We install and look after feeding lines in mattress plants. People there still drag spring units and coir pads off pallets by hand. I want a gantry destacker of our own that takes one piece at a time off a stack and lays it, centred, on its own roller conveyor. We'd build 40 a year, put them up ourselves and service them from a van, so wearing parts must be ones that any machine supplier stocks. It travels in sections on a lorry with a 2.45 m bed.

Spring units weigh up to 50 kg and are about 200 mm thick. Pads weigh up to 15 kg and can be only 15 mm thick. Pieces run from 800 x 1900 mm to 2000 x 2000. They come on 120 mm high pallets, up to 2040 mm wide, with the stack top at up to 2200 mm. Allow 20 s a piece. The plant's conveyor takes over at 870 mm and runs at 20 m/min. The machine may be 3200 mm high and must fit 4.4 m of width and 5.2 m of length, stack included. Aim for 2000 kg. There is 380 V three-phase with neutral, 4.5 kW for us, and air at 6 bar. The halls are full of fibre dust. Nothing may drop when power or air fails. I want a stop at the loading end and at the outfeed, and a connection for the plant's own guards.

Building one should cost us no more than €40,000, parts and labour. Our shop welds, paints, mills, turns, and cuts and folds sheet. We also have suppliers for castings, extrusions, mouldings, gears, heat treatment and printed parts.

---

## What the stack and the line ask for

A full stack is about ten units: (2200 - 120) / 200. The last unit's top lies at 120 + 200 = 320 mm. The gripper must therefore work from 320 to 2200 mm, then carry 50 kg forward about 2.5 m. Spring units are open wire and pads are limp fibre, so one kind of grip won't serve both.

## Lift the gripper or lift the stack

| Choice | Options | Decision |
|---|---|---|
| Vertical motion | Table under the stack, or gripper on lifting beams | A table raises 10 x 50 = 500 kg through 1880 mm, and needs a pit or ramp for the pallet. The beams leave the floor free. |
| Portal length | Posts round both stations, or a short portal with overhanging beams | Posts round both stations stand over 4 m apart. At 2120 mm the frame is shorter and lighter, and the 3860 mm beams overhang at both ends. |
| Lift drive | Four screws with motors, or one motor with shafts and four chains | One motor keeps the corners level by mechanics, and needs one drive and one brake. This choice serves the price. |
| Counterweight | With or without | It would add about 500 kg to a machine that should weigh 2000. Left out. |
| Grip on springs | Suction, electromagnets or permanent magnets | Suction leaks through open springs, and electromagnets let go without power. |

The stack stands at the rear and the conveyor runs out at the front. The posts are 120 x 120 x 4 tube. Bolted beams, knee braces and corner ties stiffen the roof.

## Four chains, one motor

I estimate 240 kg for the lift beams, 280 kg for the shuttle with its gripper and 50 kg for the piece: 570 kg, or 5.6 kN. A 60:1 gearbox drives a line shaft, two T gearboxes and four half shafts. Sprockets of 33 teeth carry 12A chain.

The load isn't shared evenly. Over the stack the shuttle's middle lies at y = 1250, outside the rear chains at 860. The rear pair then carries 330 x 2110 / 1720 + 120 = 525 kg, or 2.6 kN a chain against 31 kN breaking load. A steel comb of five teeth in each chain transfers it to the beam.

One rear shuttle block loads the 60 x 120 x 4 beam with about 810 N, 860 mm beyond the chain. That is 700 N m, or about 17 MPa at the nut-plate holes.

## What each axis needs and gets

| Axis | Need | Available |
|---|---|---|
| Lift | 5.6 kN | 14.3 N m x 60 x 0.95 x 0.94 / 0.100 m = 7.6 kN; peak 11 kN |
| Shuttle | 330 kg stopped from 0.63 m/s in 80 mm: 0.8 kN | 2.39 x 20 x 0.78 / 0.04 = 930 N; peak 2800 N |
| Stripper | 144 magnets x 37 N = 5330 N | Four 63 mm bores at 6 bar: 7480 N, or 6730 N after friction |
| Needles | Force to enter coir, to be tested | 630 N x 48 / (10 x 75) = 40 N each, before friction |
| Combs | 50 kg sliding at 0.4: 200 N | 1.27 x 40 x 0.68 / 0.041 = 840 N |
| Rollers | Blocked piece at 0.4 friction: 10 N m | 5.1 x 15 x 0.8 = 61 N m |

Stripper bores of 50 mm would give only 4240 N after friction. Even with the 800 N that frame and unit weigh, that is less than the magnets hold.

The shuttle runs on size 25 profile rails. A pinion on each side, both on one shaft, keeps it square.

## Magnets for springs, hooks for coir

The 144 permanent magnets hold up to 5330 N against a 490 N unit. A frame pushes the unit 60 mm below their faces to release it.

Pads hang on twenty curved needles, on four shafts that turn 64 degrees. Each needle goes 11.5 mm below the magnet faces, which stays inside a 15 mm pad, and its point rises again to form a hook. An 800 mm pad meets twelve needles.

## Conveyor and centring

Fourteen chain-linked rollers lie at 158.75 mm pitch. Eleven have 100 mm ribs that stand through windows in a sheet deck, 6 mm above it. Two combs of guide rollers are clamped to opposite strands of the same belts, so they close evenly from 2315 to 695 mm.

## Pieces and processes at 40 a year

Forty machines don't repay moulds or casting patterns. Nearly everything comes from stock sections, cut sheet and simple machining.

| Pieces | Material | Process and what it asks |
|---|---|---|
| Posts, beams, conveyor frame | S235 | Sawn tube, laser-cut flanges, welded; rivet nuts or nut plates in thin walls |
| Rail seats | S235 | Flat bar, welded on, then milled with a datum shoulder and left unpainted |
| Shafts | Hardened shaft steel | Sawn from ground stock, keyways milled |
| Bearing blocks, housings | Aluminium 6061 | Milled, turned |
| Gripper and stripper bars | Aluminium 6063 | Slot profile, sawn and drilled |
| Needles | Stainless 420 | Wire bent soft, hardened, ground |
| Conveyor side rails | S355 | Laser-cut, folded |
| Deck, covers, panels, cabinet | DC01 | Laser-cut, folded, coated |
| Guide rollers | Acetal | Turned |

Motors, gearboxes, rails, racks, chains, belts, bearings, cylinders, magnets and switchgear are catalogue parts.

## Cables, dust and stopping

Motor cables, control cable and an air hose run side by side through two energy chains, one for the lift and one for the shuttle. Steel covers protect the lines that cross the floor.

The lift's ball bearings are sealed against fibre. Chains, racks and the needle shafts' plain bushes stay open and need cleaning.

There are stop buttons on the cabinet and the rear right post, and a stop rope along the outfeed. The plant's guards plug into the same circuit. A stop brakes the drives and vents the air, then sets the lift and shuttle brakes. Magnets and hooked needles need neither power nor air themselves, but without air the stripper frame weighs on the piece.

A hooked arm hangs from a friction pivot at the left. It crosses the shuttle's path, so it must be latched up under the roof before a run, and a switch checks that.

## Building and servicing it

1. Weld the frames, mill the rail seats, paint.
2. Fit rails to the posts, anchor them, bolt on beams and roof grid.
3. Hang the gearboxes, shafts and sprockets, and close the chains round them.
4. Bolt on the lift beams with shims, then clamp and tension the chains.
5. Bring in the shuttle, and tighten its slotted brackets last.
6. Slide in the conveyor and tie it to the front posts.
7. Fit fences, cabinet, hoses and cables, then test brakes and stops.

Jack screws at the sills tension the lift chains. The side panels come off with four screws each.

## Check against the brief

The model below lacks what is still to be worked out here. Frame springs, the keys and T gearboxes at both line-shaft couplings, and the costing hold up its release; unproven guards hold up each start-up.

| Target | Verdict |
|---|---|
| 50 kg units | To be tested: an 800 x 1900 mm unit covers 40 magnets, and at the rated 37 N each they hold 1480 N, threefold its 490 N. Magnets of 20 N would hold only 800 N, and a full-torque stop on the way down would need about 970 N. The spring brake in a power cut asks for 50 x (9.8 + (12000 - 5600) / 570) = 1050 N, so 29 of the 40 must land on wire; that has to be tried on the plants' own units |
| 15 kg, 15 mm pads | Needle depth met; grip in coir to be tested, also that pads and units leave the next one behind, and that the combs don't buckle a limp pad |
| 800 x 1900 to 2000 x 2000 | Met: combs cover 695 to 2315 mm, and a 2040 mm pallet fits between stack arms 2088 mm apart |
| Stack top 2200 mm | Units met: magnet faces rest at 2345 mm. Pads missed: on the 180 mm riser they need, their top would stand at 2380 mm |
| Last piece on a 120 mm pallet | Units met: faces reach 310 mm. Pads missed: they need a base about 300 mm high. A loose 180 mm riser, loaded by forklift and with pallet stops of its own, must go under their pallets; can pad stacks arrive 180 mm lower? |
| 20 s a piece | To be tested: full-stack moves take about 16 s before ramps. Low in the stack, the PLC sends the shuttle across just above the conveyor |
| Handover at 870 mm, 20 m/min | Height met: exit rollers at 876 mm. Speed missed at the exit: the ribs run at 20 m/min at 34 Hz, but the smooth exit rollers then run about a quarter slower. They need the ribs' 100 mm diameter, on lower pins at unchanged chain centres. They would then hang down to 776 mm, and the comb slides pass under them with their tops at 778 mm; room for both has to be worked out |
| 3200 mm high | Met: 3200 |
| 4.4 x 5.2 m | Met: about 3.9 x 4.7 m, cabinet door shut |
| 2000 kg | Missed: the target stays in the specification, but I estimate 2300 kg. Will the buyer accept that? |
| 380 V, 4.5 kW | Not shown. Everything moving at once would take about 4.3 kW before electrical losses, so the PLC never runs lift and shuttle together. That leaves 4.3 - 0.75 = 3.55 kW, or 3.55 / 0.8 = 4.4 kW from the mains at an assumed efficiency of 0.8. Ramping the lift up adds 570 x 2.2 x 0.345 / (0.95 x 0.94) = 480 W, which makes 5.0 kW. With rollers (750 W) and combs (400 W) waiting meanwhile it would be 3.6 kW; whether 20 s a piece allows that has to be worked out |
| Air at 6 bar | Met for the stripper; the needles' force is to be tested |
| 2.45 m lorry bed | Met: the conveyor is 2337 mm across |
| Nothing drops | Missed for narrow units and pads. The brakes hold only if the line shaft's keys and T gearboxes bear them. A power cut vents the air too, and without air about 32 kg of stripper frame and piston rods settles on the piece. With a 50 kg unit that makes about 800 N against the 1480 N of 40 magnets, which is no longer threefold; pads on their needles are untested under it. Springs must carry the frame when the air is gone, with at least 320 N over the whole 80 mm stroke and less than the 1400 N that the stripper has to spare. Their kind and seats have to be worked out |
| Stops and guard connection | Met |
| Fibre dust | To be tested: wear of the open chains, racks and bushes, and fibre settling on the hot braking resistor. The rollers' 6204 bearings are specified without seals and must become 2RS |
| Stocked wearing parts | Met for bearings, chains, belts and cylinders. Extensions of 240 mm join the needle cylinders' standard rods to their links, and 22 mm plates lift the stripper cylinders; on 12 mm plates their rods would have to be 10 mm shorter than standard. Missed for needles and guide rollers, which are ours. A catalogue guide roller has to be found, and pins and spacers drawn to suit it; will the buyer accept needles as van spares? |
| €40,000 | Not costed: suppliers' prices and our shop's hours must be added up before release |

The tightest spot is the rear lift coupling. If the guides carry none of the tipping load, it sees 5.2 kN x 0.1 m = 520 N m at rest, against 655. A stop at the drive's full 11 kN would bring about 1000 N m, so the drive's ramps and stops are set to 2.2 m/s²: 525 kg x 12 m/s² x 0.1 m = 630 N m. Over the conveyor the front coupling sees nearly as much: 5.1 kN x 0.1 m = 510 N m. A power cut knows no ramp: the spring brake can bring 20 x 60 = 1200 N m. The couplings bear a peak of 1310 N m, where the next smaller size would bear 1120. Their keys don't: 1200 N m / 0.02 m = 60 kN on 38 x 3 mm is about 530 MPa, too much for a steel hub. A stronger joint between shafts and hubs, and T gearboxes that bear 1200 N m, have to be worked out. The fences close only the sides between the posts, so everything beyond them depends on the plant's guards. No machine may run until these close off the loading end and outfeed and are proven to stop it.

design.py (build123d, millimetres) builds the pieces and their assembly, and ends with product, the parts list, where each made piece names the folder of its shop programs. Its other words: bodies: what moves as one, the first standing still; joins: how the copies of a body hold; joints: a tree, each at 0 in the pose drawn; stops: copies that meet at the end of a range; loops: pins that close a linkage; couples: gears, screws, belts and cables; cables: drawn only; order: each copy with the way it comes from, and how far; show: about six seconds of the product at work; stands: false if it is held, hung or bolted down; mounted: what a wall, door or bench holds; carries: the load of its use; yearly: how many are made in a year; spec: the ratings, loads, sizes and flows of such a product; drives: what moves each axis; tools: tool points with their payload. Part 1 of 6:

FILE: design.py
"""Four-post gantry destacker for mattress spring units and coir pads."""

import math
from collections import defaultdict
from contextlib import contextmanager
from functools import cache

from build123d import *


X, Y, Z = Vector(1, 0, 0), Vector(0, 1, 0), Vector(0, 0, 1)
SIDES = (-1, 1)


def square(a, b, u=0, v=0):
    """Four holes, a by b apart, about (u, v)."""
    return [(u + i * a / 2, v + j * b / 2) for i in SIDES for j in SIDES]


def row(count, pitch, middle=0):
    return [middle + (k - (count - 1) / 2) * pitch for k in range(count)]


# ---- Standard parts. A tube is (width, height, wall); tapped holes are drawn at the thread's size.
CLEAR = {4: 4.5, 5: 5.5, 6: 6.6, 8: 9, 10: 11, 12: 13.5, 16: 18}
PITCH = {4: 0.7, 5: 0.8, 6: 1, 8: 1.25, 10: 1.5, 12: 1.75, 16: 2}
CAP_HEAD = {4: 7, 5: 8.5, 6: 10, 8: 13, 10: 16, 12: 18}  # ISO 4762
BUTTON_HEAD = {4: (7.6, 2.2), 5: (9.5, 2.75), 6: (10.5, 3.3), 8: (14, 4.4), 10: (17.5, 5.5)}  # ISO 7380
NUT = {10: (16, 8.4), 12: (18, 10.8), 16: (24, 14.8)}  # ISO 4032
RIVET_NUT = {5: (7, 11), 6: (9, 13), 8: (11, 16), 10: (13, 19)}  # hole, length
PLAY = 0.05
RAIL_W, RAIL_H, RAIL_PITCH, RAIL_SEAT = 23, 22, 60, 13  # size 25 profile rail
RAIL_SHOULDER, SHOULDER_SHORT, SEAT_ALLOWANCE = 3, 30, 4  # seats and their datum shoulders are milled after welding
BLOCK_W, BLOCK_L, BLOCK_H, BLOCK_BOLTS = 70, 84, 36, (57, 45)  # size 25 flanged block
BUFFER, BUFFER_BOLTS = (40, 30, 24), row(2, 18)
END_STOP, END_STOP_BOLTS = (40, 30, 48), row(2, 20)
TRACK_STOP, STRIKER, STRIKER_RISE = (68, 30, 18), (20, 12, 32), 24  # low enough to pass the conveyor's covers
STOP_BUFFER, END_BUFFER_AT, TRACK_BUFFER_AT = (20, 15), (0, 38), (STRIKER_RISE, 11)
SHAFT_D, LIGHT_SHAFT = 40, 20
KEYS = {SHAFT_D: (12, 8, 50, 5), LIGHT_SHAFT: (6, 6, 28, 3.5)}  # DIN 6885 A: width, height, length in a hub, depth in the shaft
WHEEL_KEYS = {SHAFT_D: 125, LIGHT_SHAFT: 70}  # length in a gearbox's output wheel
HUB_SCREWS = {SHAFT_D: (10, 16), LIGHT_SHAFT: (6, 10)}  # ISO 4026, opposite the key
FLANGE_UNIT, FLANGE_UNIT_T, FLANGE_UNIT_H, FLANGE_UNIT_BOLTS = 86, 11, 33.3, square(64, 64)  # UCF204
INSERT_SCREW = 29.2
# Gearboxes: offset of the input, housing radius, width, bore, bolt square, bolt, motor face, wheel radius, length of the input
HELICAL_BEVEL = dict(cd=25, r=120, w=160, bore=SHAFT_D, bolts=116, m=10, face=220, wheel=90, reach=130, parts=("output gear", "input pinion"))
SMALL_WORM = dict(cd=50, r=56, w=86, bore=LIGHT_SHAFT, bolts=60, m=8, face=80, wheel=34, reach=120, parts=("worm wheel", "worm"))
# Motors: flange, length, bolt square, bolt, shaft
LIFT_MOTOR = dict(size=130, length=290, bolts=102, m=8, shaft=22)
SMALL_SERVO = dict(size=80, length=140, bolts=64, m=6, shaft=19)
BRAKE_SERVO = {**SMALL_SERVO, "length": 180}
ROLLER_MOTOR = dict(size=80, length=240, bolts=64, m=6, shaft=19, barrel=150)
MOTOR_FLANGE_T, MOTOR_SHAFT_L, WHEEL_COLLAR = 10, 35, 18
DRIVE_PLATE, DRIVE_PLATE_T, BEARING_PLATE_T = 140, 10, 15
PROXIMITY_D, PROXIMITY_L, PROXIMITY_COLLAR = 12, 50, 14
JUNCTION_BOX, EARTH_STUD_H, STUD_L = (110, 70, 45), 16, 8
# Energy chains, 40 x 20 inside; they carry motor, encoder and control cables and the air hose side by side
CARRIER, CARRIER_R, CARRIED, CARRIED_PITCH = (50, 28), 75, (9, 7, 8, 10), 9.5
CARRIER_STRAND = CARRIER[0] // 2 - 1
CARRIER_END_L, CARRIER_FLOOR, CARRIER_CHEEK, CARRIER_BOLTS, CARRIER_LUG_T = 45, 3, 5, [(u, 0) for u in row(2, 20)], 6

# ---- Portal
HEIGHT, POST_X, POST_Y = 3200, 1680, 1060
POST_TUBE, COLLAR_TUBE, COLLAR_H, LID_T = (120, 120, 4), (130, 130, 10), 100, 5
FOOT, ANCHORS, FOOT_GUSSET = (300, 300, 15), square(230, 230), (80, 100, 8)
BEAM_TUBE, GRID_TUBE, UPRIGHT_TUBE = (50, 100, 3), (50, 100, 2), (40, 60, 2)
FLANGE, FLANGE_BOLTS = (130, 100, 10), (90, 64)
SILL_Z, ROOF_Z = FOOT[2] + COLLAR_H / 2, HEIGHT - LID_T - COLLAR_H / 2
SILL_TOP, ROOF_UNDER = SILL_Z + COLLAR_H / 2, ROOF_Z - COLLAR_H / 2
POST_L, POST_Z, POST_FACE = ROOF_UNDER - SILL_TOP, (ROOF_UNDER + SILL_TOP) / 2, POST_X - POST_TUBE[0] / 2
CROSS_L, SIDE_L = (2 * v - COLLAR_TUBE[0] - 2 * FLANGE[2] for v in (POST_X, POST_Y))
BRACE_TUBE, BRACE_LEG, BRACE_PAD, BRACE_BOLTS = (120, 50, 3), 165, (110, 220, 8), (80, 170)
BRACE_Z = ROOF_UNDER - BRACE_LEG
TIE_REACH, TIE_KNEE, TIE_H, TIE_T = 290, 150, 90, 6
TIE_BOLTS = square(50, 80, 0, 225)
UPRIGHT_FOOT, UPRIGHT_BOLTS = (50, 130, 8), [(0, v) for v in row(2, 96)]
GRID_X, GRID_Y, STRUT_X, BEARER_X, STUB_L = 915, 275, 355, 130, 50
RAIL_PAD = (40, 10)
ARM_TUBE, ARM_Z, ARM_FLANGE, ARM_BOLTS = (60, 60, 2), 205, (110, 80, 8), (88, 50)
FENCE_TUBE, FENCE_X, FENCE_Z, FENCE_L = (25, 25, 2), 1760, (120, 2160), 2 * POST_Y - POST_TUBE[1]
FENCE_ANGLE, FENCE_ANGLE_Z, FENCE_BOLTS = (40, 40, 4), (120, 2260), row(4, 510, 1140)
MESH_PITCH, MESH_WIRE = 50, 3.5
PORTAL_EARTH = (88, -125)
SWITCH_PLATE, REAR_STOP_Z = (110, 40, 8), 1200

# ---- Lift
LIFT_RANGE, LIFT_OVERTRAVEL = (-2045, 20), 10  # from buffer to buffer; the limit switches trip that much sooner
LIFT_SLOW = 50  # a switch this far ahead of each limit cuts the speed to 60 mm/s; braking from full speed takes 27
SHAFT_Y, SHAFT_DROP = 760, 172
CHAIN_PITCH, CHAIN_W, CHAIN_H, CHAIN_INNER, CHAIN_ROLLER, SPROCKET_TEETH = 19.05, 26, 18.1, 12.6, 12, 33  # 12A roller chain to ISO 606, over its rivets
CHAIN_LINKS, SHAFT_Z = 320, ROOF_Z - SHAFT_DROP
IDLER_Z = SHAFT_Z - (CHAIN_LINKS - SPROCKET_TEETH) / 2 * CHAIN_PITCH
SPROCKET_R = CHAIN_PITCH / 2 / math.sin(math.pi / SPROCKET_TEETH)
HUB_D, HUB_L, HUB_SCREW = 80, 44, 30
NUT_PLATE, NUT_PLATE_BOLTS, PLUG_WELD = (100, 82, 12), (70, 60), 14
HANGER_W, HANGER_T, SHAFT_HOLE = 100, 20, 56
IDLER_HANGER_T, TAKE_UP = 10, 24  # the lower sprocket's whole travel is more than two links need
JACK_BLOCK, JACK_PAD, JACK_Z, JACK_PAD_Z, JACK_REACH, JACK_SCREW = (38, 30, 15), (28, 30, 15), 90, 45, 25, (10, 60)
HOUSING_D, HOUSING_T, HOUSING_SEAT = 120, 35, 26
HOUSING_BOLT_R = 49
HOUSING_BOLTS = [(HOUSING_BOLT_R, 0), (0, HOUSING_BOLT_R), (-HOUSING_BOLT_R, 0), (0, -HOUSING_BOLT_R)]
LIFT_BEARING = (SHAFT_D, 80, 23)  # self-aligning 2208 on the half shafts, rigid 4208 on the idlers
HANGER_X = POST_X + BEAM_TUBE[0] / 2
SHAFT_END = HANGER_X + HANGER_T + LIFT_BEARING[2]
IDLER_L = HANGER_X + IDLER_HANGER_T + LIFT_BEARING[2] - POST_X + HUB_L
GEARBOX_PLATE = (800, 220, 10)
GEARBOX_DROP = ROOF_UNDER - GEARBOX_PLATE[2] - SHAFT_Z
BEVEL_BODY, BEVEL_BASE, BEVEL_BOLTS = (176, 180, 196), (250, 210, 15), (212, 170)
COUPLING_D, COUPLING_L, COUPLING_X, COUPLING_Y, COUPLING_GAP = 105, 140, 217, 252, 6
COUPLING_SCREWS = row(2, 84)
HALF_SHAFT_X = COUPLING_X + COUPLING_GAP / 2
LINE_SHAFT_L = 2 * (SHAFT_Y - COUPLING_Y) - COUPLING_GAP
KEY_INSET = 30
BLOCK_SIZE, BLOCK_UNDER, BLOCK_EARS, BLOCK_EAR_BOLTS = (100, 50), 58, (170, 16), row(2, 140)
LIFT_SEAT = LIFT_BEARING[1] - 0.025  # N7
REDUCER_PLATE, REDUCER_ROOF_T = (2 * BEARER_X + GRID_TUBE[0], 220, 12), 6
REDUCER_RISE = ROOF_UNDER - REDUCER_PLATE[1] / 2 - SHAFT_Z
LIFT_RATIO = 60
LIFT_TUBE, LIFT_X, LIFT_Z, LIFT_CAP_T = (60, 120, 4), 1520, 2540, 3
LIFT_INNER, LIFT_OUTER, LIFT_TOP = LIFT_X - LIFT_TUBE[0] / 2, LIFT_X + LIFT_TUBE[0] / 2, LIFT_Z + LIFT_TUBE[1] / 2
GUIDE_H, GUIDE_BACK, GUIDE_TOP, GUIDE_NOSE, GUIDE_NOSE_H, GUIDE_T = 405, 65, 75, 195, 200, 12
GUIDE_BLOCKS, GUIDE_BOLTS_Y = row(2, 305), 135
GUIDE_BOLTS = [spot for u in (0, GUIDE_BOLTS_Y) for spot in square(*reversed(NUT_PLATE_BOLTS), u)]
SHIM_T, HEAD_HOLE = 2, 18  # shims of 1, 1.5, 2, 2.5 or 3 take up the portal's width at each post
GUIDE_SCREWS = [spot for v in GUIDE_BLOCKS for spot in square(*BLOCK_BOLTS, 0, v)]
LIFT_RAIL_Z = [LIFT_Z + end + s * (GUIDE_H / 2 + STOP_BUFFER[1]) for s, end in zip(SIDES, LIFT_RANGE)]
LIFT_RAIL_L, LIFT_RAIL_MID = LIFT_RAIL_Z[1] - LIFT_RAIL_Z[0], sum(LIFT_RAIL_Z) / 2
RAIL_PAD_L = LIFT_RAIL_L + 2 * END_STOP[1]
CLAMP_T, CLAMP_H, CLAMP_NOSE, CHAIN_FOOT = 8, 100, 40, (100, 130, 10)
LEVELLING = 20  # slots in each chain's foot take up a whole link
COMB_TEETH, COMB_TOOTH_H, COMB_TENON, TENON_HOLE = 5, 14, (7, 6), 11
KEEPER, KEEPER_BOLTS, KEEPER_GAP = (70, CLAMP_H, 25), square(48, 70), 0.3
KEEPER_SLOT = (CHAIN_W + 2, CHAIN_H + 2 * KEEPER_GAP)
CLAMP_Y = SHAFT_Y + SPROCKET_R - CHAIN_H / 2 - KEEPER_GAP
CHAIN_FOOT_Y = CLAMP_Y - CLAMP_T / 2

# ---- Shuttle track
SHUTTLE_Y, SHUTTLE_SPAN, SHUTTLE_RANGE, SHUTTLE_OVERTRAVEL = 1250, 940, (-2510, 60), 20
SHUTTLE_SLOW = 100  # a switch this far ahead of each limit cuts the speed to 100 mm/s; braking from full speed takes 80
TRACK_Z, SEAT_STRIP, LIFT_L = 2498, (60, 8), 3860
BRACKET_W, BRACKET_T, BRACKET_REACH, BRACKET_FOOT, BRACKET_WEB_T = 110, 8, 130, 2455, 6
TRACK_L = SHUTTLE_SPAN + BRACKET_W + 2 * STOP_BUFFER[1] + SHUTTLE_RANGE[1] - SHUTTLE_RANGE[0]
TRACK_Y = SHUTTLE_Y + sum(SHUTTLE_RANGE) / 2
CARRIAGE_TUBE, RIB_TUBE, CARRIAGE_Z = (40, 80, 3), (40, 80, 2), 2610
PINION_Y, PINION_Z = SHUTTLE_Y + (SHUTTLE_SPAN + CARRIAGE_TUBE[0] + DRIVE_PLATE) / 2, 2633
MODULE, PINION_TEETH, RACK_TEETH, RACK_W, RACK_H = 2, 40, 420, 25, 24
PINION_R, RACK_PITCH = MODULE * PINION_TEETH / 2, MODULE * math.pi
RACK_Y, RACK_Z = PINION_Y - 197 * RACK_PITCH, PINION_Z - PINION_R
RACK_BOLTS, RACK_BOLT_DROP, RACK_SEAT = row(8, 365), 14, 15
TRAY, TRAY_T, TRAY_Y, TRAY_Z, STAND_TUBE, STANDS = (56, 25), 2, (-1015, 1000), 2710, (40, 40, 2), (-900, -100, 700)
TRAY_END_Y, TRAY_FEED_Y, TRAY_FEED = -465, -535, (40, 30)  # the energy chain is fixed near the middle of the travel
TRAY_LOOP_Y, LIFT_LOOP_Z = 880, 2768  # centres of the energy chains' bends
CARRIER_Y, CARRIER_Z, CARRIER_SHELF, SHELF_FEED = -220, 2645, (230, 90, 5), (40, 14)
CARRIER_BOX_X = -1650
HOOK_BAR, HOOK_R, HOOK_Y, HOOK_LEGS, HOOK_BOLTS = (8, 45), 88, -780, (170, 60), (110, 150)
PHOTOCELL = (20, 32, 24)
SWITCH_TAB, SWITCH_TAB_T, SWITCH_RISE, SWITCH_GAP = (130, 50, 30), 8, 34, 3
SWITCH_CAM = (30, LIFT_TUBE[1], 10)  # stands proud of the cable tray, so that the lift's switches see nothing else
FLAGS, FLAG_T, FLAG_BOLTS = {-1: (130, 50, 24), 1: (290, 50, 100)}, 3, row(2, 90)  # length, foot, height
FLAG_SLOT, FLAG_SLOT_AT = (45, 36), (35, 35)  # from the rear flag's end and foot
FLAG_INSET = {-1: -4, 1: 8}  # the front flag stands proud of the tray's stands
SWITCH_Y = {-1: SHUTTLE_Y - (SHUTTLE_SPAN + CARRIAGE_TUBE[0]) / 2 - SWITCH_RISE, 1: SHUTTLE_Y + SHUTTLE_SPAN / 2 - SHUTTLE_SLOW}
FLAG_Y = {s: SWITCH_Y[s] + end + s * (FLAGS[s][0] / 2 - SHUTTLE_OVERTRAVEL) for s, end in zip(SIDES, SHUTTLE_RANGE)}
LIFT_SWITCH_Z = [LIFT_Z + end + s * (LIFT_TUBE[1] / 2 - LIFT_OVERTRAVEL) for s, end in zip(SIDES, LIFT_RANGE)]
SWING_AT, SWING_LEAN, SWING_RANGE = (-1390, -130, 2868), 8.5, (0, 81.5)
SWING_BAR, SWING_L, SWING_TOP, SWING_R, SWING_TIP, SWING_EYE = (10, 40), 1875, 25, 45, 100, 18
OUTRIGGER_TUBE, FRICTION_WASHER = (30, 30, 3), (12.5, 36, 2)
PIVOT_PLATE, PIVOT_FOOT, PIVOT_T = 60, (140, 90), 15
LATCH_D, LATCH_THREAD, LATCH_STROKE, LATCH_REACH = 10, 16, 10, 100
STOWED_SWITCH_AT = (120, SWING_BAR[1] / 2 - 2)  # at the arm's upper edge, which covers it last
LATCH_AT = (LATCH_REACH, -(SWING_BAR[1] + LATCH_D) / 2 - 0.5)
SWING_STOP_AT = (LATCH_REACH, (SWING_BAR[1] + CAP_HEAD[10]) / 2)
PIVOT_BACK = SWING_BAR[0] / 2 + FRICTION_WASHER[2] + PIVOT_T
SPRING_WASHER = (13, 29, 3)  # DIN 6796, drawn pressed flat
OUTRIGGER_L = POST_X + BEAM_TUBE[0] / 2 + SWING_AT[0] + PIVOT_PLATE / 2
DUCT, DUCT_Z, DUCT_END_Z = (56, 30, 2), (300, 2700), 1680  # the lift's energy chain stands in it, fixed near the middle of the travel
DUCT_L = (DUCT_Z[1] - DUCT_Z[0]) / 2  # two lengths, butted
DUCT_LINE_Y = -(UPRIGHT_TUBE[1] + CARRIER[1]) / 2 - DUCT[2] - CARRIER_LUG_T
TRAY_LINE_Z = TRAY_Z + TRAY_T + CARRIER[1] / 2

# ---- Shuttle and gripper
TRACK_FACE = LIFT_INNER - SEAT_STRIP[1] - BLOCK_H
CARRIAGE_L, CARRIAGE_UNDER, CARRIAGE_TOP = 2880, CARRIAGE_Z - CARRIAGE_TUBE[1] / 2, CARRIAGE_Z + CARRIAGE_TUBE[1] / 2
CARRIAGE_Y, RIB_X = row(2, SHUTTLE_SPAN, SHUTTLE_Y), (400, 930, 1400)
CARRIAGE_PAD, CARRIAGE_PAD_IN, CARRIAGE_PAD_BOLTS = (110, BRACKET_W, 10), 75, square(56, 66)
SPAN_SETTING = 10  # slots let each bracket find its block
BRACKET_TOP = CARRIAGE_UNDER - CARRIAGE_PAD[2]
BRACKET_H = BRACKET_TOP - BRACKET_FOOT
PINION_HUB, PINION_HUB_L, PINION_PLATE_X, SHUTTLE_DRIVE_X, SHUTTLE_RATIO = 50, 24, 1385, -60, 20
PINION_SHAFT_L = 2 * LIFT_INNER - 2
SHUTTLE_SHELF, SHELF_BOX_X = (RIB_X[1] - RIB_X[0] + RIB_TUBE[0], 160, 4), -130
VALVES, VALVE_PLATE, VALVE_X = (160, 70, 50), (200, 90, 5), 220
VALVE_Y = CARRIAGE_Y[0] + (VALVE_PLATE[1] - CARRIAGE_TUBE[0]) / 2
TOW_X, TOW_FOOT, TOW_T = -1480, 120, 6
TOW_TOP = TRAY_LINE_Z + 2 * CARRIER_R - CARRIER[1] / 2
PROFILE_W, PROFILE_BORE, SLOT_W, SLOT_LIP, SLOT_DEPTH, SLOT_ROOM = 30, 6.8, 8.2, 2, 9, 16  # slot 8 profile
GRIP_BEAM_H, GRIP_BEAM_L, GRIP_BOLTS = 3 * PROFILE_W, 2100, row(4, 680)
ARM_TOP = CARRIAGE_UNDER - GRIP_BEAM_H
ARM_UNDER = ARM_TOP - PROFILE_W
HEAD_PITCH, HEAD_ROWS = 180, 12
ARM_X = [s * (105 + k * HEAD_PITCH) for s in SIDES for k in range(6)]
HEAD_Y = row(HEAD_ROWS, HEAD_PITCH)
GRIP_ARM_L, END_BAR_L = 2 * HEAD_Y[-1] - PROFILE_W, 2 * max(ARM_X) + PROFILE_W
STEM_L, MAGNET, STUD_IN = 83, (40, 40, 22), 8
CORNER, CORNER_T, CORNER_BOLT = (35, 28), 5, 15
T_NUT_L, T_NUT_H, T_NUT_SUNK, CORE_THREAD = 16, 7.5, 0.5, 25
CORE_SEAT = 13.5  # a counterbore through the slot's lips lets each screw's head bear on the core
STRIPPER_Z, STRIPPER_STROKE, STRIPPER_Y = 2300, 80, 900
STRIPPER_X = [s * x for s in SIDES for x in (195, 555, 915)]
RAM_X, RAM_Y, RAM_ARMS, RAM_PLATE = 590, 400, (465, 645), (HEAD_PITCH + PROFILE_W, 80, 22)  # a standard piston rod stands 37 out when drawn in
RAM_OFFSET = RAM_X - sum(RAM_ARMS) / 2
STRIPPER_BEAM, FLOATING_JOINT, JOINT_STUD = (40, 40, 3), (40, 30), 15
STRIPPER_TOP = STRIPPER_Z + PROFILE_W / 2 + STRIPPER_BEAM[1]
# Cylinders to ISO 15552: bore, outside, length without stroke, stroke, bolt square, bolt, rod, its thread, centring boss
STRIP_CYLINDER = dict(bore=63, size=75, length=121, stroke=STRIPPER_STROKE, bolts=56.5, m=8, rod=20, tap=10, boss=45)
NEEDLE_CYLINDER = dict(bore=40, size=54, length=105, stroke=60, bolts=38, m=6, rod=16, tap=8, boss=35)
PISTON_L, CYLINDER_BOSS_L, NEEDLE_ROD_OUT, EXTENSION_L = 20, 18, 270, 240  # a standard rod stands 30 out when drawn in; its extension does the rest
STACK_SENSOR_X = -105  # over the narrowest piece too
BUSH, BUSH_DROP, BUSH_BOLTS, PLAIN_BUSH = (55, 62, 20), 40, row(2, 38), 23
# Four rows leave 325 of the longest pad free at each end, and twelve needles meet a pad 700 wide
NEEDLE_ROWS, NEEDLE_Z, NEEDLE_X = row(4, 450), ARM_UNDER - BUSH_DROP, (-735, -320, 0, 320, 735)
NEEDLE_BUSH_X, NEEDLE_SHAFT_X = (-1005, -285, 285, 825), (-1120, 850)
# Each needle sews a stitch 11 deep along its own arc, from 40 degrees before the bottom to 24 past it, where its point rises again
NEEDLE_D, NEEDLE_R, NEEDLE_BEND, NEEDLE_SWEEP, NEEDLE_REST, NEEDLE_BEVEL, NEEDLE_TIP = 3, 75, 6, 66, 40, 15, 0.1
DISC_R, NEEDLE_FOOT, NEEDLE_SCREW_R = 30, 14, 22
NEEDLE_HEEL = NEEDLE_REST + NEEDLE_SWEEP - 90
NEEDLE_HUB, HUB_SLOT, LEVER_T, LEVER_GAP, LEVER_PIN, LEVER_PIN_L = (40, 16), 16, 6, 2, 8, 40
PUSH_X, PUSH_Z, PUSH_L, PUSH_GUIDES = 1080, ARM_TOP - BUSH[1] + BUSH_DROP, 1400, {-1: (450, 1130), 1: (816, 1380, 1830)}
LEVER_ARM = PUSH_Z - NEEDLE_Z
NEEDLE_SWING = math.degrees(math.atan(NEEDLE_CYLINDER["stroke"] / 2 / LEVER_ARM))
NEEDLE_FRONT = {-1: 600, 1: 880}
PUSH_PLATE, CYLINDER_RISE, LINK_T, LINK_R = (125, 40, 8), 40, 20, 20
PUSH_PLATE_X = max(ARM_X) - PROFILE_W / 2 + PUSH_PLATE[0] / 2
NEEDLE_OUT = {-1: NEEDLE_CYLINDER["stroke"], 1: 0}
LINK_Y = {s: NEEDLE_FRONT[s] - NEEDLE_ROD_OUT - NEEDLE_OUT[s] for s in SIDES}
SHAFT_ROWS = {-1: NEEDLE_ROWS[:2], 1: NEEDLE_ROWS[2:]}  # the left cylinder turns the two front shafts, the right one the two rear
PIN_Y = {s: [SHUTTLE_Y + y + s * NEEDLE_CYLINDER["stroke"] / 2 for y in SHAFT_ROWS[s]] for s in SIDES}

# ---- Conveyor
CONVEYOR_Y, CONVEYOR_HALF_W, CONVEYOR_HALF_L = -1200, 1390, 1120
FRAME_TUBE, HEAVY_TUBE, STRUT_TUBE, BEARER_TUBE = (40, 80, 2), (40, 80, 3), (40, 40, 2), (30, 30, 2)
SIDE_X, END_Y, MID_Y = CONVEYOR_HALF_W - FRAME_TUBE[0] / 2, CONVEYOR_HALF_L - FRAME_TUBE[0] / 2, -70
SIDE_INNER, LEG_Y = CONVEYOR_HALF_W - FRAME_TUBE[0], CONVEYOR_HALF_L - FRAME_TUBE[1] / 2
BASE_Z, TOP_Z, LEG_TOP, STRUT_PLACE, MID_BAR_Z = ARM_Z, 708, 770, 745, 190
BASE_UNDER, BASE_TOP, TOP_UNDER = BASE_Z - FRAME_TUBE[1] / 2, BASE_Z + FRAME_TUBE[1] / 2, TOP_Z - FRAME_TUBE[1] / 2
LEG_STATIONS = (-LEG_Y, MID_Y, LEG_Y)
EXIT_SENSOR_X, TOP_FACE = -70, TOP_Z + FRAME_TUBE[1] / 2
FOOT_PAD, LEVELLER_Y, LEVELLER_D, LEVELLER_H, LEVELLER_L = (40, 40, 20), CONVEYOR_HALF_L - 24, 60, 16, 175
LINK_PITCH, LINK_W, LINK_H, LINK_INNER, LINK_ROLLER, LINK_TEETH = 12.7, 17, 11.8, 7.75, 8.5, 15  # 08B roller chain
LOOP_LINKS, DRIVE_LINKS = 40, 72
ROLLER_TUBE, ROLLER_L, ROLLER_Z, ROLLER_COUNT = (76.1, 2), 2650, 838, 14
ROLLER_PITCH = (LOOP_LINKS - LINK_TEETH) / 2 * LINK_PITCH
ROLLER_Y = row(ROLLER_COUNT, ROLLER_PITCH)
ROLLER_BEARING, CUP_L, CUP_RIM, PIN_D, PIN_THREAD = (20, 47, 14), 24, 3, 28, 20  # 6204
CUP_LIP, CUP_SEAT, CUP_GLUE, PIN_SEAT = 38, 6, 0.2, ROLLER_BEARING[0] + 0.01
LINK_R_PITCH, LINK_PLANES = LINK_PITCH / 2 / math.sin(math.pi / LINK_TEETH), (1337, 1361)
SIDE_RAIL_T, SIDE_RAIL_TOP, SIDE_RAIL_FLANGE, COVER_SCREW_X, COVER_SCREWS = 5, 882, 30, 1408, row(4, 640)
RAIL_WEB = CONVEYOR_HALF_W - SIDE_RAIL_T
PIN_L = RAIL_WEB - ROLLER_L / 2 + CUP_SEAT
COVER_T, COVER_L, COVER_LOW, SKIN_BEND = 2, 2276, 780, 6
COVER_SLOT = 2  # slots under the screws' heads let each cover find its rail's threads
COVERS = {-1: (1315, 1450, 12), 1: (1335, 1442, 20)}  # inner edge, outer face, bevel
DECK_W, DECK_Y, DECK_Z, DECK_T, DECK_LIP = 2240, (-810, 928), 880.5, 1.5, 25
RIB_D, RIB_W, RIB_COUNT, RIB_PITCH, SLEEVE_WALL, WINDOW = 100, 28, 40, 55, 1.5, (34, 60)
RIBBED = ROLLER_Y[2:-1]
BEARER_Y, DECK_SCREWS = row(4, 3 * ROLLER_PITCH, ROLLER_PITCH / 2), row(3, 1000)
PANEL_Z, PANEL_DEPTH, PANEL_T, PANEL_LOCKS, PANEL_LOCK_Z = (170, 750), 40, 1.2, row(4, 590), 690
VENT, VENT_LEAN, VENT_Z, VENT_PITCH, VENT_COUNT, VENT_GROUPS = (46, 10), 20, (265, 330), 36, 25, (-620, 640)
PANEL_NOTCH, BOSS_D = (ARM_FLANGE[0] + 10, BASE_TOP + 5), 16
PANEL_RIB, PANEL_RIB_L, PANEL_RIB_Z = (15, 25, 1.5), 2100, 450
PULL_SWITCH, PULL_Z, PULL_Y, ROPE_EYE = (72, 40, 44), 560, -1056, (24, 24, 5)  # a stop rope runs along the outfeed
TIE_Y = -POST_Y - CONVEYOR_Y
TIE_ARM_L, STACK_ARM_L = POST_FACE - CONVEYOR_HALF_W - 2 * ARM_FLANGE[2], 560
ROLLER_DRIVE_Z = ROLLER_Z - (DRIVE_LINKS - LINK_TEETH) / 2 * LINK_PITCH
ROLLER_DRIVE_X, ROLLER_RATIO, ROLLER_STUB_L, SPROCKET_SCREW = -1290, 15, 165, -19
ROLLER_PLATE_T, DRIVE_TAKE_UP, CONVEYOR_EARTH_X = 8, 10, -1300
ROLLER_PLATE_Y = (ROLLER_Y[-1] - 100, ROLLER_Y[-1] + 70)

# ---- Centring combs
COMB_Y, COMB_STROKE, TRACK_BEAM_Z = ROLLER_Y[-1] - ROLLER_PITCH / 2, 810, 680
TRACK_BEAM_TOP, TRACK_BEAM_UNDER = TRACK_BEAM_Z + HEAVY_TUBE[1] / 2, TRACK_BEAM_Z - HEAVY_TUBE[1] / 2
COMB_BLOCKS = [COMB_STROKE + (BUFFER[1] + BLOCK_L) / 2 + k * 130 for k in (0, 1)]
COMB_RAIL_L = COMB_BLOCKS[1] + (BLOCK_L - BUFFER[1]) / 2
COMB_RAIL_X = (COMB_RAIL_L + BUFFER[1]) / 2
COMB_SEAT, COMB_SEAT_L = (40, 10), 4 * COMB_RAIL_X + BUFFER[1]
COMB_RAIL_Z = TRACK_BEAM_TOP + COMB_SEAT[1]
SLIDE_Z, SLIDE_T, SLIDE_X, SLIDE_Y = COMB_RAIL_Z + BLOCK_H, 12, (825, 1240), (COMB_Y - 40, COMB_Y + 115)
COMB_TUBE, COMB_X, COMB_Z, COMB_L, COMB_POST, COMB_BOLTS = (40, 80, 3), 1180, 1050, 1960, (30, 30, 3), row(2, 44)
COMB_UNDER, COMB_TOP = COMB_Z - COMB_TUBE[1] / 2, COMB_Z + COMB_TUBE[1] / 2
COMB_POST_X = COMB_X + (COMB_TUBE[0] + COMB_POST[0]) / 2
GUIDE_ROLLER, GUIDE_ROLLER_Z, GUIDE_PIN_D, GUIDE_RECESS = (45, 103), 892, 14, (20, 8)
GUIDE_PIN_Z, END_SCREW = GUIDE_ROLLER_Z + GUIDE_RECESS[1], (8, 12, 17.8)  # ISO 7380-2: thread, length, flange
ROLLER_SPACER = (GUIDE_PIN_D + 0.3, 18, COMB_UNDER - GUIDE_ROLLER_Z - GUIDE_ROLLER[1] - 0.5)
COMB_PAD, COMB_PAD_Y = (14, 60, 85), (-800, 0)
BELT_Y, BELT_W, BELT_T, PULLEY_R, PULLEY_W, PULLEY_HUB = ROLLER_Y[-1], 20, 5, 40, 28, 15  # HTD 8M, 32 teeth
PULLEY_SCREW = (PULLEY_W + PULLEY_HUB) / 2
PULLEY_X, PULLEY_Z, IDLER_X = SIDE_INNER - DRIVE_PLATE / 2, 701, -1260
IDLER_SLEEVE, IDLER_PLATE, BELT_TAKE_UP, CENTRING_DRIVE_Y, CENTRING_RATIO = 24, (70, 56, 10), 10, 700, 40
CENTRING_SHAFT_L = 2 * (CONVEYOR_HALF_L + BEARING_PLATE_T + FLANGE_UNIT_H)
TOOTHED_PLATE, BELT_CLAMP_BOLTS = (66, 45, 15), square(50, 29)  # clamp plate for HTD 8M
BELT_CLAMP_X, BELT_CLAMP_T, HANGER_TUBE = 930, 6, (50, 70, 3)
BELT_BLOCK = (70, HANGER_TUBE[0], SLIDE_Z - PULLEY_Z - PULLEY_R - BELT_T)
FLOOR_SHEET, FLOOR_SHEET_Y = (2250, 1800, 0.8), -1500
TANK_D, TANK_L, TANK_AT, TANK_FEET = 280, 540, (-480, -1900, 250), row(2, 205)
TANK_DRAIN = (45, 80)
TANK_ANCHORS = [(u, v) for u in TANK_FEET for v in row(2, 160)]

# ---- Cabinet: depth, width, height; its door is on the side away from the portal
CABINET, CABINET_AT, CABINET_T, CABINET_LIP = (400, 650, 1170), Vector(-1860, 1555, 0), 2, 30
DOOR_GAP, DOOR_SIDE_GAP, DOOR_FLANGE, DOOR_H, DOOR_SWING = 4, 2, 20, 1160, 120
DOOR_X, DOOR_HALF = -CABINET[0] / 2 - DOOR_GAP - CABINET_T, CABINET[1] / 2 + DOOR_SIDE_GAP + CABINET_T  # its outer faces
GASKET, GASKET_W, GASKET_T = (635, 1150), 15, 6  # foam, squeezed by a third
HINGE_D, HINGE_L, HINGE_Z = 14, 40, row(2, 800, CABINET[2] / 2)
HINGE_AT = (DOOR_X + DOOR_FLANGE + 1, DOOR_HALF + HINGE_D / 2 + 0.5)
LOCK_Y, LOCK_Z, LOCK_CAM, LOCK_BOLTS, LOCK_SLOT = -270, row(2, 600, CABINET[2] / 2), 45, [(-30, v) for v in row(2, 44)], (58, 22)
SCREEN, SCREEN_BEZEL, SCREEN_AT, SCREEN_BOLTS = (170, 240, 45), (210, 280, 3), (-5, -110), square(190, 260)
FAN, FAN_HOLE, FAN_AT, FAN_BOLTS = (80, 80, 25), 76, (-15, 1074), square(71.5, 71.5)
OUTLET, OUTLET_HOLE, OUTLET_Z = (150, 150, 20), 125, 300
RESISTOR, RESISTOR_Z, RESISTOR_LEAD = (300, 110, 90), 600, (6, -52)  # outside the rear wall
AIR_UNIT, AIR_UNIT_AT, AIR_BOWL = (200, 70, 70), (-65, 480), (46, 100)  # outside the front wall
MOUNTING_PLATE, MOUNTING_Z, MOUNTING_BOLTS = (580, 1020, 6), 610, square(540, 960)
CABINET_ANCHORS, FLOOR_EARTH_Y, DOOR_EARTH_Y = square(240, 540, -40), -120, 245
MOUNTING_X = CABINET[0] / 2 - CABINET_T - (PANEL_DEPTH - PANEL_T) - MOUNTING_PLATE[2]
STRIP_Z, WIREWAY_Z = 170, (790, 570, 370)
# Switchgear: what it is, size, grams and places (along the cabinet, up)
SWITCHGEAR = {
    "Lift servo drive": ("servo drive 400 V 3 kW, 9 A, 25 A peak, with safe torque off and brake output", (90, 250, 180), 2700, [(-215, 960)]),
    "Small servo drive": ("servo drive 230 V 750 W, 5.5 A, 16 A peak, with safe torque off", (55, 170, 170), 1100, [(-85, 960), (25, 960)]),
    "Inverter": ("inverter 400 V 750 W, 2.3 A", (72, 150, 145), 1100, [(165, 960)]),
    "Circuit breaker": ("circuit breakers, 3-pole C16, 1-pole C10 and two 1-pole C6", (108, 85, 70), 700, [(-205, 680)]),
    "Contactor": ("contactor 3-pole 25 A, coil 24 V", (55, 80, 90), 450, [(-75, 680), (25, 680)]),
    "Power supply": ("power supply 230 V to 24 V 10 A, with fused outputs", (60, 125, 125), 900, [(165, 680)]),
    "PLC": ("PLC 24 V, 24 inputs, 16 outputs, with motion bus", (130, 100, 75), 500, [(-195, 470)]),
    "Safety relay": ("two-channel safety relay 24 V, with instant and delayed contacts", (45, 100, 115), 250, [(-45, 470)]),
    "Wireway": ("slotted wiring duct 40 x 60 with lid", (530, 40, 60), 250, [(0, z) for z in WIREWAY_Z]),
    "Terminal strip": ("terminal strip with earth bar, 32 A", (530, 45, 40), 1100, [(0, STRIP_Z)]),
}
WIREWAY_SLOT, WIREWAY_PITCH, WIREWAY_WALL = 12, 20, 2
# Boxes on the rear wall: place (across, up), and the cable that passes the wall behind it
CONTROL_BOX, CONTROLS = (72, 72, 60), {"Stop button": (-90, 1000, 7), "Main switch": (60, 1000, 12), "Mains inlet": (60, 820, None), "Guard socket": (-90, 820, 7)}
GLAND_HOLE, GLAND_FLANGE, GLAND_L = 4.5, 4, 6  # hole over the cable's diameter
# Cables that leave the cabinet: diameter, and place (across, up) in its front wall
EARTH_GLAND = (5, -POST_X - PORTAL_EARTH[0] - CABINET_AT.X, STRIP_Z)
LIFT_GLANDS, STOP_GLAND, VALVE_GLAND = ((12, 48, STRIP_Z), (8, 70, STRIP_Z)), (5, 30, STRIP_Z), (5, 14, STRIP_Z)
FLOOR_SIZES, FLOOR_LANES = (10, 7, 5, 5, 12, 10, 5, 5, 5, 5), (176, 164, 155, 147, 135, 121, 110, 101, 84, UPRIGHT_TUBE[1] / 2 + SWITCH_RISE)
FLOOR_LINES = [(d, -4 - 12 * k, STRIP_Z + 12 * (-1) ** k) for k, d in enumerate(FLOOR_SIZES + CARRIED)]
HOSES, BEND = (FLOOR_LINES[4], FLOOR_LINES[-1]), 3.15  # the two hoses come down from the air service unit
# Steel covers over the cables on the floor, beside the fence and across the bay
FLOOR_COVER_H, FLOOR_COVER_T, COVER_ANCHOR = 22, 3, 7
SIDE_COVER_X, SIDE_COVER_Y, SIDE_COVER_GATE = (-2050, -1752), (-220, 850), (-195, 195)
BAY_COVER_X, BAY_COVER_Y, BAY_COVER_GATES = (-1610, 1200), (72, 192), ((-1340, -1050), (-520, -440), (-60, 60), (1040, 1170))

# ---- The stack that it works on; the magnets reach down to 310, so thin pads stand on a higher pallet
STACK, STACK_Y, PALLET_H, UNIT_H, STACK_TOP = (2040, 2000), 1270, 120, 200, 2230
PALLET_STOP, PALLET_STOP_T, PALLET_STOP_X, PALLET_ANCHORS = (150, 72, 110), 10, row(2, 540), row(2, 100)  # width, foot, height


# ---- Modelling helpers
LOW = (Align.CENTER, Align.CENTER, Align.MIN)
HIGH = (Align.CENTER, Align.CENTER, Align.MAX)


def pose(point=(0, 0, 0), z=Z, x=None):
    """A place whose own z points along z; its own y points up where it can."""
    return Location(Plane(point, x_dir=x or (X if abs(z.Z) > 0.5 else Z.cross(z)), z_dir=z))


def corner_radius(section):
    return min(2 * section[2], 12)


def box_tube(section):
    w, h, wall = section
    with BuildSketch() as s:
        RectangleRounded(w, h, corner_radius(section))
        RectangleRounded(w - 2 * wall, h - 2 * wall, corner_radius(section) - wall, mode=Mode.SUBTRACT)
    return s.sketch


def bent_section(path, t, r):
    """Sheet t thick to the left of a path, bent to the inside radius r."""
    points = [Vector(*p) for p in path]
    ways = [(b - a).normalized() for a, b in zip(points, points[1:])]
    lefts = [Z.cross(w) for w in ways]
    others = [p + (a + b) * (t / (1 + a.dot(b))) for p, a, b in zip(points, lefts[:1] + lefts, lefts + lefts[-1:])]
    with BuildSketch() as s:
        Polygon(*points, *reversed(others), align=None)
        for k in range(1, len(points) - 1):
            turns_left = ways[k - 1].cross(ways[k]).Z > 0
            fillet(s.vertices().sort_by_distance(points[k])[0], r + t * turns_left)
            fillet(s.vertices().sort_by_distance(others[k])[0], r + t * (not turns_left))
    return s.sketch


def drill(d, mouths, way, depth):
    with Locations(*[pose(m, way) for m in mouths]):
        Cylinder(d / 2, depth, align=LOW, mode=Mode.SUBTRACT)


def drill_plate(d, spots, t):
    drill(d, [(u, v, 0) for u, v in spots], Z, t)


def wall_mouths(section, side, spots):
    """Places (across, along) on the wall that faces side, of a tube that lies along z."""
    out, across = (abs(side.X) * section[0] + abs(side.Y) * section[1]) / 2, Vector(abs(side.Y), abs(side.X))
    return [side * out + across * u + Z * v for u, v in spots]


def drill_wall(section, side, d, spots, both=False):
    drill(d, wall_mouths(section, side, spots), -side, abs(side.X) * section[0] + abs(side.Y) * section[1] if both else section[2])


def wall_nuts(section, side, m, spots):
    """A group of rivet nuts in a tube: thread, mouths and the way that they look."""
    return m, wall_mouths(section, side, spots), side


def drill_for_nuts(nuts, wall):
    for m, mouths, out in nuts:
        drill(RIVET_NUT[m][0], mouths, -out, wall)


def cut_slots(d, travel, spots, t, angle=90):
    """Slots through a plate, which let it be set."""
    with BuildSketch() as s:
        with Locations(*spots):
            SlotCenterToCenter(travel, d, rotation=angle)
    extrude(s.sketch, t, mode=Mode.SUBTRACT)


def turn_profile(points):
    """Revolves (radius, z) points about z."""
    with BuildSketch(Plane.XZ) as s:
        Polygon(*points, align=None)
    revolve(s.sketch, Axis.Z)


def sector(r, low, high, start, angle, mode=Mode.ADD):
    """A slice of a disc about z, for a stop."""
    with BuildSketch(Plane.XZ.rotated((0, 0, start))) as s:
        Polygon((0, low), (r, low), (r, high), (0, high), align=None)
    revolve(s.sketch, Axis.Z, angle, mode=mode)


def cut_tube(section, length, nuts=()):
    with BuildPart() as p:
        extrude(box_tube(section), length / 2, both=True)
        drill_for_nuts(nuts, section[2])
    return p.part


def tube_cap(section, t):
    with BuildPart() as p:
        with BuildSketch():
            RectangleRounded(section[0], section[1], corner_radius(section))
        extrude(amount=t)
    return p.part


def bolted_plate(size, *holes, r=4):
    """A plate (length, width, thickness) with groups of holes (diameter, spots)."""
    with BuildPart() as p:
        with BuildSketch():
            RectangleRounded(size[0], size[1], r) if r else Rectangle(size[0], size[1])
        extrude(amount=size[2])
        for d, spots in holes:
            drill_plate(d, spots, size[2])
    return p.part


def gusset(a, b, t, land=6):
    with BuildPart() as p:
        with BuildSketch():
            Polygon((0, 0), (a, 0), (a, land), (land, b), (0, b), align=None)
        extrude(amount=t / 2, both=True)
    return p.part


def tapped(d, mouths, way, depth, male=False, pitch=None):
    """The threads of a bought part."""
    return [{"male": male, "d": d, "pitch": pitch or PITCH[d], "from": list(Vector(m)), "to": list(Vector(m) + way * depth)} for m in mouths]


def keyways(d, hubs, wheels=()):
    """Place and length of each keyway."""
    return sorted([(u, KEYS[d][2]) for u in hubs] + [(u, WHEEL_KEYS[d]) for u in wheels])


def keyed_shaft(d, length, keys):
    """Along x from 0, with its keyways up."""
    wide, _, _, deep = KEYS[d]
    with BuildPart() as p:
        with BuildSketch(Plane.YZ):
            Circle(d / 2)
        extrude(amount=length)
        if keys:
            with BuildSketch(Plane.XY.offset(d / 2)):
                for u, long in keys:
                    with Locations((u, 0)):
                        SlotOverall(long, wide)
            extrude(amount=-deep, mode=Mode.SUBTRACT)
    return p.part


def keyed_bore(d, set_screws):
    """A hub's bore along z, with its keyway toward +y and tapped holes toward -y."""
    wide, high, _, deep = KEYS[d]
    Cylinder(d / 2, 400, mode=Mode.SUBTRACT)
    Box(wide, d / 2 - deep + high + 0.3, 400, align=(Align.CENTER, Align.MIN, Align.CENTER), mode=Mode.SUBTRACT)
    drill(HUB_SCREWS[d][0], [(0, 0, v) for v in set_screws], -Y, 60)


def hub_threads(d, set_screws):
    m, length = HUB_SCREWS[d]
    return tapped(m, [(0, -d / 2, v) for v in set_screws], -Y, length)


# ---- Standard parts
def make_key(d, long):
    wide, high, _, _ = KEYS[d]
    with BuildPart() as p:
        with BuildSketch():
            SlotOverall(long, wide)
        extrude(amount=high)
    return p.part


def make_cap_screw(d, length):
    with BuildPart() as p:
        Cylinder(d / 2, length, align=HIGH)
        Cylinder(CAP_HEAD[d] / 2, d, align=LOW)
        with BuildSketch(Plane.XY.offset(d)):
            RegularPolygon(0.4 * d, 6, major_radius=False)
        extrude(amount=-0.55 * d, mode=Mode.SUBTRACT)
    return p.part


def make_button_screw(d, length):
    head, high = BUTTON_HEAD[d]
    with BuildPart() as p:
        turn_profile([(0, -length), (d / 2, -length), (d / 2, 0), (head / 2, 0), (head / 2, 0.2 * high), (0.4 * d, high), (0, high)])
        with BuildSketch(Plane.XY.offset(high)):
            RegularPolygon(0.3 * d, 6, major_radius=False)
        extrude(amount=-0.6 * high, mode=Mode.SUBTRACT)
    return p.part


def make_set_screw(d, length):
    with BuildPart() as p:
        Cylinder(d / 2, length, align=HIGH)
        with BuildSketch():
            RegularPolygon(d / 4, 6, major_radius=False)
        extrude(amount=-d / 2, mode=Mode.SUBTRACT)
    return p.part


def make_hex_screw(d, length):
    with BuildPart() as p:
        Cylinder(d / 2, length, align=HIGH)
        with BuildSketch():
            RegularPolygon(NUT[d][0] / 2, 6, major_radius=False)
        extrude(amount=0.64 * d)
    return p.part


def make_nut(d):
    with BuildPart() as p:
        with BuildSketch():
            RegularPolygon(NUT[d][0] / 2, 6, major_radius=False)
            Circle(d / 2, mode=Mode.SUBTRACT)
        extrude(amount=NUT[d][1])
    return p.part


def make_ring(bore, outside, width):
    with BuildPart() as p:
        with BuildSketch():
            Circle(outside / 2)
            Circle(bore / 2, mode=Mode.SUBTRACT)
        extrude(amount=width)
    return p.part


def make_rivet_nut(m):
    """Knurled, with a flush head at z = 0; the bulge that it sets behind the wall is left out."""
    hole, length = RIVET_NUT[m]
    with BuildPart() as p:
        turn_profile([(m / 2, -length), (hole / 2 + 0.01, -length), (hole / 2 + 0.01, 0), (m / 2, 0)])
    return p.part


def make_earth_stud():
    """M6 weld stud, with its ring lug, lock washer and nut."""
    with BuildPart() as p:
        turn_profile([(0, 0), (6, 0), (6, 4), (3, 4), (3, EARTH_STUD_H), (0, EARTH_STUD_H)])
        with BuildSketch(Plane.XY.offset(4)):
            RegularPolygon(5, 6, major_radius=False)
        extrude(amount=5)
    return p.part


def make_bearing_ring(size, outer):
    bore, outside, width = size
    split_d = bore + 0.32 * (outside - bore)
    return make_ring(split_d + 2 * PLAY, outside, width) if outer else make_ring(bore, split_d, width)


def rail_section(gap=0):
    half, waist = RAIL_W / 2 + gap, RAIL_W / 2 - 3 + gap
    right = [(half, 0), (half, 6 + gap), (waist, 9 + gap), (waist, 13 - gap), (half, 16 - gap), (half, RAIL_H + gap)]
    with BuildSketch(Plane.XZ) as s:
        Polygon(*right, *[(-u, v) for u, v in reversed(right)], align=None)
    return s.sketch


def rail_holes(length):
    return row(int((length - 30) / RAIL_PITCH) + 1, RAIL_PITCH)


def make_rail(length):
    """Lies along y on z = 0."""
    with BuildPart() as p:
        extrude(rail_section(), length / 2, both=True)
        drill_plate(CLEAR[6], [(0, v) for v in rail_holes(length)], RAIL_H)
        drill(11, [(0, v, RAIL_SEAT) for v in rail_holes(length)], Z, RAIL_H)
    return p.part


def make_rail_block():
    with BuildPart() as p:
        with Locations((0, 0, BLOCK_H)):
            Box(BLOCK_W, 60, 14, align=HIGH)
        with Locations((0, 0, 5)):
            Box(46, BLOCK_L, BLOCK_H - 6, align=LOW)
        extrude(rail_section(PLAY), BLOCK_L, both=True, mode=Mode.SUBTRACT)
        drill(8, [(u, v, BLOCK_H) for u, v in square(*BLOCK_BOLTS)], -Z, 14)
    return p.part


def make_end_buffer():
    with BuildPart() as p:
        Box(*BUFFER, align=LOW)
        drill_plate(CLEAR[6], [(u, 0) for u in BUFFER_BOLTS], BUFFER[2])
        drill(11, [(u, 0, RAIL_SEAT) for u in BUFFER_BOLTS], Z, BUFFER[2])
    return p.part

def stop_block(size, buffers):
    """Its rail and its buffer are toward -y."""
    with BuildPart() as p:
        Box(*size, align=LOW)
        drill_plate(CLEAR[8], [(u, 0) for u in END_STOP_BOLTS], size[2])
        drill(6, [(u, -size[1] / 2, v) for u, v in buffers], Y, 2 * STUD_L)
    return p.part


def make_end_stop():
    return stop_block(END_STOP, [END_BUFFER_AT])


def make_track_stop():
    u, v = TRACK_BUFFER_AT
    return stop_block(TRACK_STOP, [(s * u, v) for s in SIDES])


def make_striker():
    return bolted_plate(STRIKER, r=0)


def make_stop_buffer():
    with BuildPart() as p:
        Cylinder(STOP_BUFFER[0] / 2, STOP_BUFFER[1], align=LOW)
        fillet(p.edges().sort_by(Axis.Z)[-1], 2)
        Cylinder(3, STUD_L, align=HIGH)
    return p.part


def make_carrier_end():
    """End bracket of an energy chain that runs along y."""
    wide, high = CARRIER
    with BuildPart() as p:
        Box(wide, CARRIER_END_L, high, align=LOW)
        fillet(p.edges().filter_by(Axis.X).group_by(Axis.Z)[-1], 10)
        with Locations((0, 0, CARRIER_FLOOR)):
            Box(wide - 2 * CARRIER_CHEEK, CARRIER_END_L, high, align=LOW, mode=Mode.SUBTRACT)
        drill_plate(CLEAR[5], CARRIER_BOLTS, CARRIER_FLOOR)
    return p.part


def make_carrier_lug():
    return bolted_plate((CARRIER[0] - 6, CARRIER_END_L, CARRIER_LUG_T), (5, CARRIER_BOLTS), r=2)


def make_flange_unit():
    with BuildPart() as p:
        with BuildSketch():
            RectangleRounded(FLANGE_UNIT, FLANGE_UNIT, 11)
        extrude(amount=FLANGE_UNIT_T)
        Cylinder(30, 25, align=LOW)
        drill_plate(32 + 2 * PLAY, [(0, 0)], 25)
        drill_plate(12, FLANGE_UNIT_BOLTS, FLANGE_UNIT_T)
    return p.part


def make_flange_unit_insert():
    with BuildPart() as p:
        turn_profile([(LIGHT_SHAFT / 2, 2), (16, 2), (16, 25 + PLAY), (20, 25 + PLAY), (20, FLANGE_UNIT_H), (LIGHT_SHAFT / 2, FLANGE_UNIT_H)])
        drill(6, [(0, 0, INSERT_SCREW)], -Y, 20)
    return p.part


def gearbox_bolts(g, motor):
    """Mouths of the tapped holes in a gearbox's side face and motor flange."""
    return ([(u, v, 0) for u, v in square(g["bolts"], g["bolts"])],
            [(g["face"], u, v) for u, v in square(motor["bolts"], motor["bolts"], -g["cd"], g["w"] / 2)])


def gear_case(g, motor, outline):
    """Stands on its side face; the output lies along z, the input along x."""
    side, flange = gearbox_bolts(g, motor)
    inlet = Vector(0, -g["cd"], g["w"] / 2)
    with BuildPart() as p:
        extrude(outline, g["w"])
        with Locations(pose(inlet, X)):
            Cylinder(motor["size"] * 0.35, g["face"], align=LOW)
        with Locations(pose(inlet + X * g["face"], X)):
            Box(motor["size"], motor["size"], 12, align=HIGH)
        drill_plate(g["bore"] + 16 + 2 * PLAY, [(0, 0)], g["w"])
        with Locations((0, 0, g["w"] / 2)):
            Cylinder(g["wheel"] + 1, 30 + 2 * PLAY, mode=Mode.SUBTRACT)
        drill(32 + 2 * PLAY, [inlet + X * g["face"]], -X, g["reach"])
        drill(g["m"], side, Z, 18)
        drill(motor["m"], flange, -X, 12)
    return p.part


def make_worm_case(g, motor):
    with BuildSketch() as s:
        Circle(g["r"])
        with Locations((0, -g["cd"] * 0.9)):
            RectangleRounded(2 * g["r"] - 8, g["cd"] * 1.3, 8)
    return gear_case(g, motor, s.sketch)


def make_helical_bevel_case(g, motor):
    with BuildSketch() as s:
        with Locations((g["r"] / 4, -g["cd"] / 2)):
            RectangleRounded(2.5 * g["r"], 2 * g["r"] + g["cd"], 30)
    return gear_case(g, motor, s.sketch)


def collar_screw(g):
    return g["w"] + 1 + WHEEL_COLLAR / 2


def make_gearbox_output(g):
    """Keyed hollow output shaft, with a locking collar."""
    with BuildPart() as p:
        Cylinder(g["bore"] / 2 + 8, g["w"] + 1, align=LOW)
        with Locations((0, 0, g["w"] / 2)):
            Cylinder(g["wheel"] - PLAY, 30)
        with Locations((0, 0, collar_screw(g))):
            Cylinder(g["bore"] / 2 + 16, WHEEL_COLLAR)
        keyed_bore(g["bore"], [collar_screw(g)])
    return p.part


def make_gearbox_input(g, motor):
    """From the motor face inward, along -z; its hollow end takes the motor's shaft and key."""
    with BuildPart() as p:
        Cylinder(16, g["reach"] - PLAY, align=HIGH)
        drill(motor["shaft"], [(0, 0, 0)], -Z, MOTOR_SHAFT_L + 2)
        with Locations((0, motor["shaft"] / 2, 0)):
            Box(*KEYS[LIGHT_SHAFT][:2], MOTOR_SHAFT_L, align=HIGH, mode=Mode.SUBTRACT)
    return p.part


def motor_plugs(motor):
    """Sockets for power and for the encoder or thermistor, on the motor's -y side."""
    return [Vector(0, -motor.get("barrel", motor["size"]) / 2 - 16, motor["length"] - v) for v in (60, 24)]


def make_stator(motor):
    size, length = motor["size"], motor["length"]
    with BuildPart() as p:
        with BuildSketch():
            RectangleRounded(size, size, 6)
        extrude(amount=MOTOR_FLANGE_T)
        with BuildSketch() as body:
            Rectangle(size, size)
            chamfer(body.vertices(), size - motor["bolts"] + 2 * motor["m"])
        extrude(amount=length)
        if "barrel" in motor:
            with Locations((0, 0, 70)):
                Cylinder(motor["barrel"] / 2, length - 70, align=LOW)
        with Locations(*[pose(plug, Y) for plug in motor_plugs(motor)]):
            Cylinder(11, 20, align=LOW)
        drill_plate(motor["shaft"] + 2 * PLAY, [(0, 0)], length - 40)
        drill(size / 2 + 1, [(0, 0, 25 - PLAY)], Z, length - 80 + 2 * PLAY)
        drill_plate(CLEAR[motor["m"]], square(motor["bolts"], motor["bolts"]), MOTOR_FLANGE_T)
    return p.part


def make_rotor(motor):
    with BuildPart() as p:
        with Locations((0, 0, -MOTOR_SHAFT_L)):
            Cylinder(motor["shaft"] / 2, MOTOR_SHAFT_L + motor["length"] - 42, align=LOW)
        with Locations((0, 0, 25)):
            Cylinder(motor["size"] / 4, motor["length"] - 80, align=LOW)
        with Locations((0, motor["shaft"] / 2 - 0.5, -MOTOR_SHAFT_L / 2)):
            Box(*KEYS[LIGHT_SHAFT][:3])
    return p.part


def make_proximity_switch():
    """Its face is at z = 0; the collar bears on the bracket."""
    with BuildPart() as p:
        Cylinder(PROXIMITY_D / 2, PROXIMITY_L, align=LOW)
        with BuildSketch(Plane.XY.offset(PROXIMITY_COLLAR)):
            RegularPolygon(8.5, 6, major_radius=False)
        extrude(amount=4)
    return p.part


def make_housing_box(size):
    """A bought device with a screw lug at each end."""
    with BuildPart() as p:
        with BuildSketch():
            RectangleRounded(size[0], size[1], 4)
        extrude(amount=size[2])
        Box(size[0] + 32, 20, 4, align=LOW)
        drill_plate(CLEAR[5], lugs(size), 4)
    return p.part


def lugs(size, u=0, v=0):
    return [(u + s * (size[0] / 2 + 9), v) for s in SIDES]


def make_bearing_plate():
    return bolted_plate((DRIVE_PLATE, FLANGE_UNIT + 4, BEARING_PLATE_T), (10, FLANGE_UNIT_BOLTS), (36, [(0, 0)]))


def make_drive_plate():
    return bolted_plate((DRIVE_PLATE, DRIVE_PLATE, DRIVE_PLATE_T), (CLEAR[8], square(SMALL_WORM["bolts"], SMALL_WORM["bolts"])), (40, [(0, 0)]))


def make_switch_plate():
    return bolted_plate(SWITCH_PLATE, (5, lugs(CONTROL_BOX)))


# ---- Portal
def make_foot_plate():
    return bolted_plate(FOOT, (CLEAR[16], ANCHORS), r=15)


def make_foot_gusset():
    return gusset(*FOOT_GUSSET)


def make_post_collar():
    with BuildPart() as p:
        extrude(box_tube(COLLAR_TUBE), COLLAR_H / 2, both=True)
        for side in (Y, -Y, -X):
            drill_wall(COLLAR_TUBE, side, 10, square(*FLANGE_BOLTS))
    return p.part


POST_NUTS = [wall_nuts(POST_TUBE, -X, 8, square(*BRACE_BOLTS, 0, BRACE_Z - POST_Z)), wall_nuts(POST_TUBE, -X, 6, square(*ARM_BOLTS, 0, ARM_Z - POST_Z))]


def make_post():
    return cut_tube(POST_TUBE, POST_L, POST_NUTS)


def make_post_lid():
    return tube_cap(COLLAR_TUBE, LID_T)


def rail_seat(size, length, rail, middles, m, ends):
    """Flat bar along y, tapped for every screw of its rails and for what ends them, with a datum shoulder on each rail's +x side."""
    wide, thick = size
    with BuildPart() as p:
        Box(wide, length, thick, align=LOW)
        with Locations(*[(RAIL_W / 2, middle, thick) for middle in middles]):
            Box((wide - RAIL_W) / 2, rail - 2 * SHOULDER_SHORT, RAIL_SHOULDER, align=(Align.MIN, Align.CENTER, Align.MIN))
        drill_plate(6, [(0, middle + v) for middle in middles for v in rail_holes(rail)], thick)
        drill_plate(m, ends, thick)
    return p.part


def stopped_seat(size, length, rail):
    return rail_seat(size, length, rail, [0], 8, [(u, s * (rail + END_STOP[1]) / 2) for u in END_STOP_BOLTS for s in SIDES])
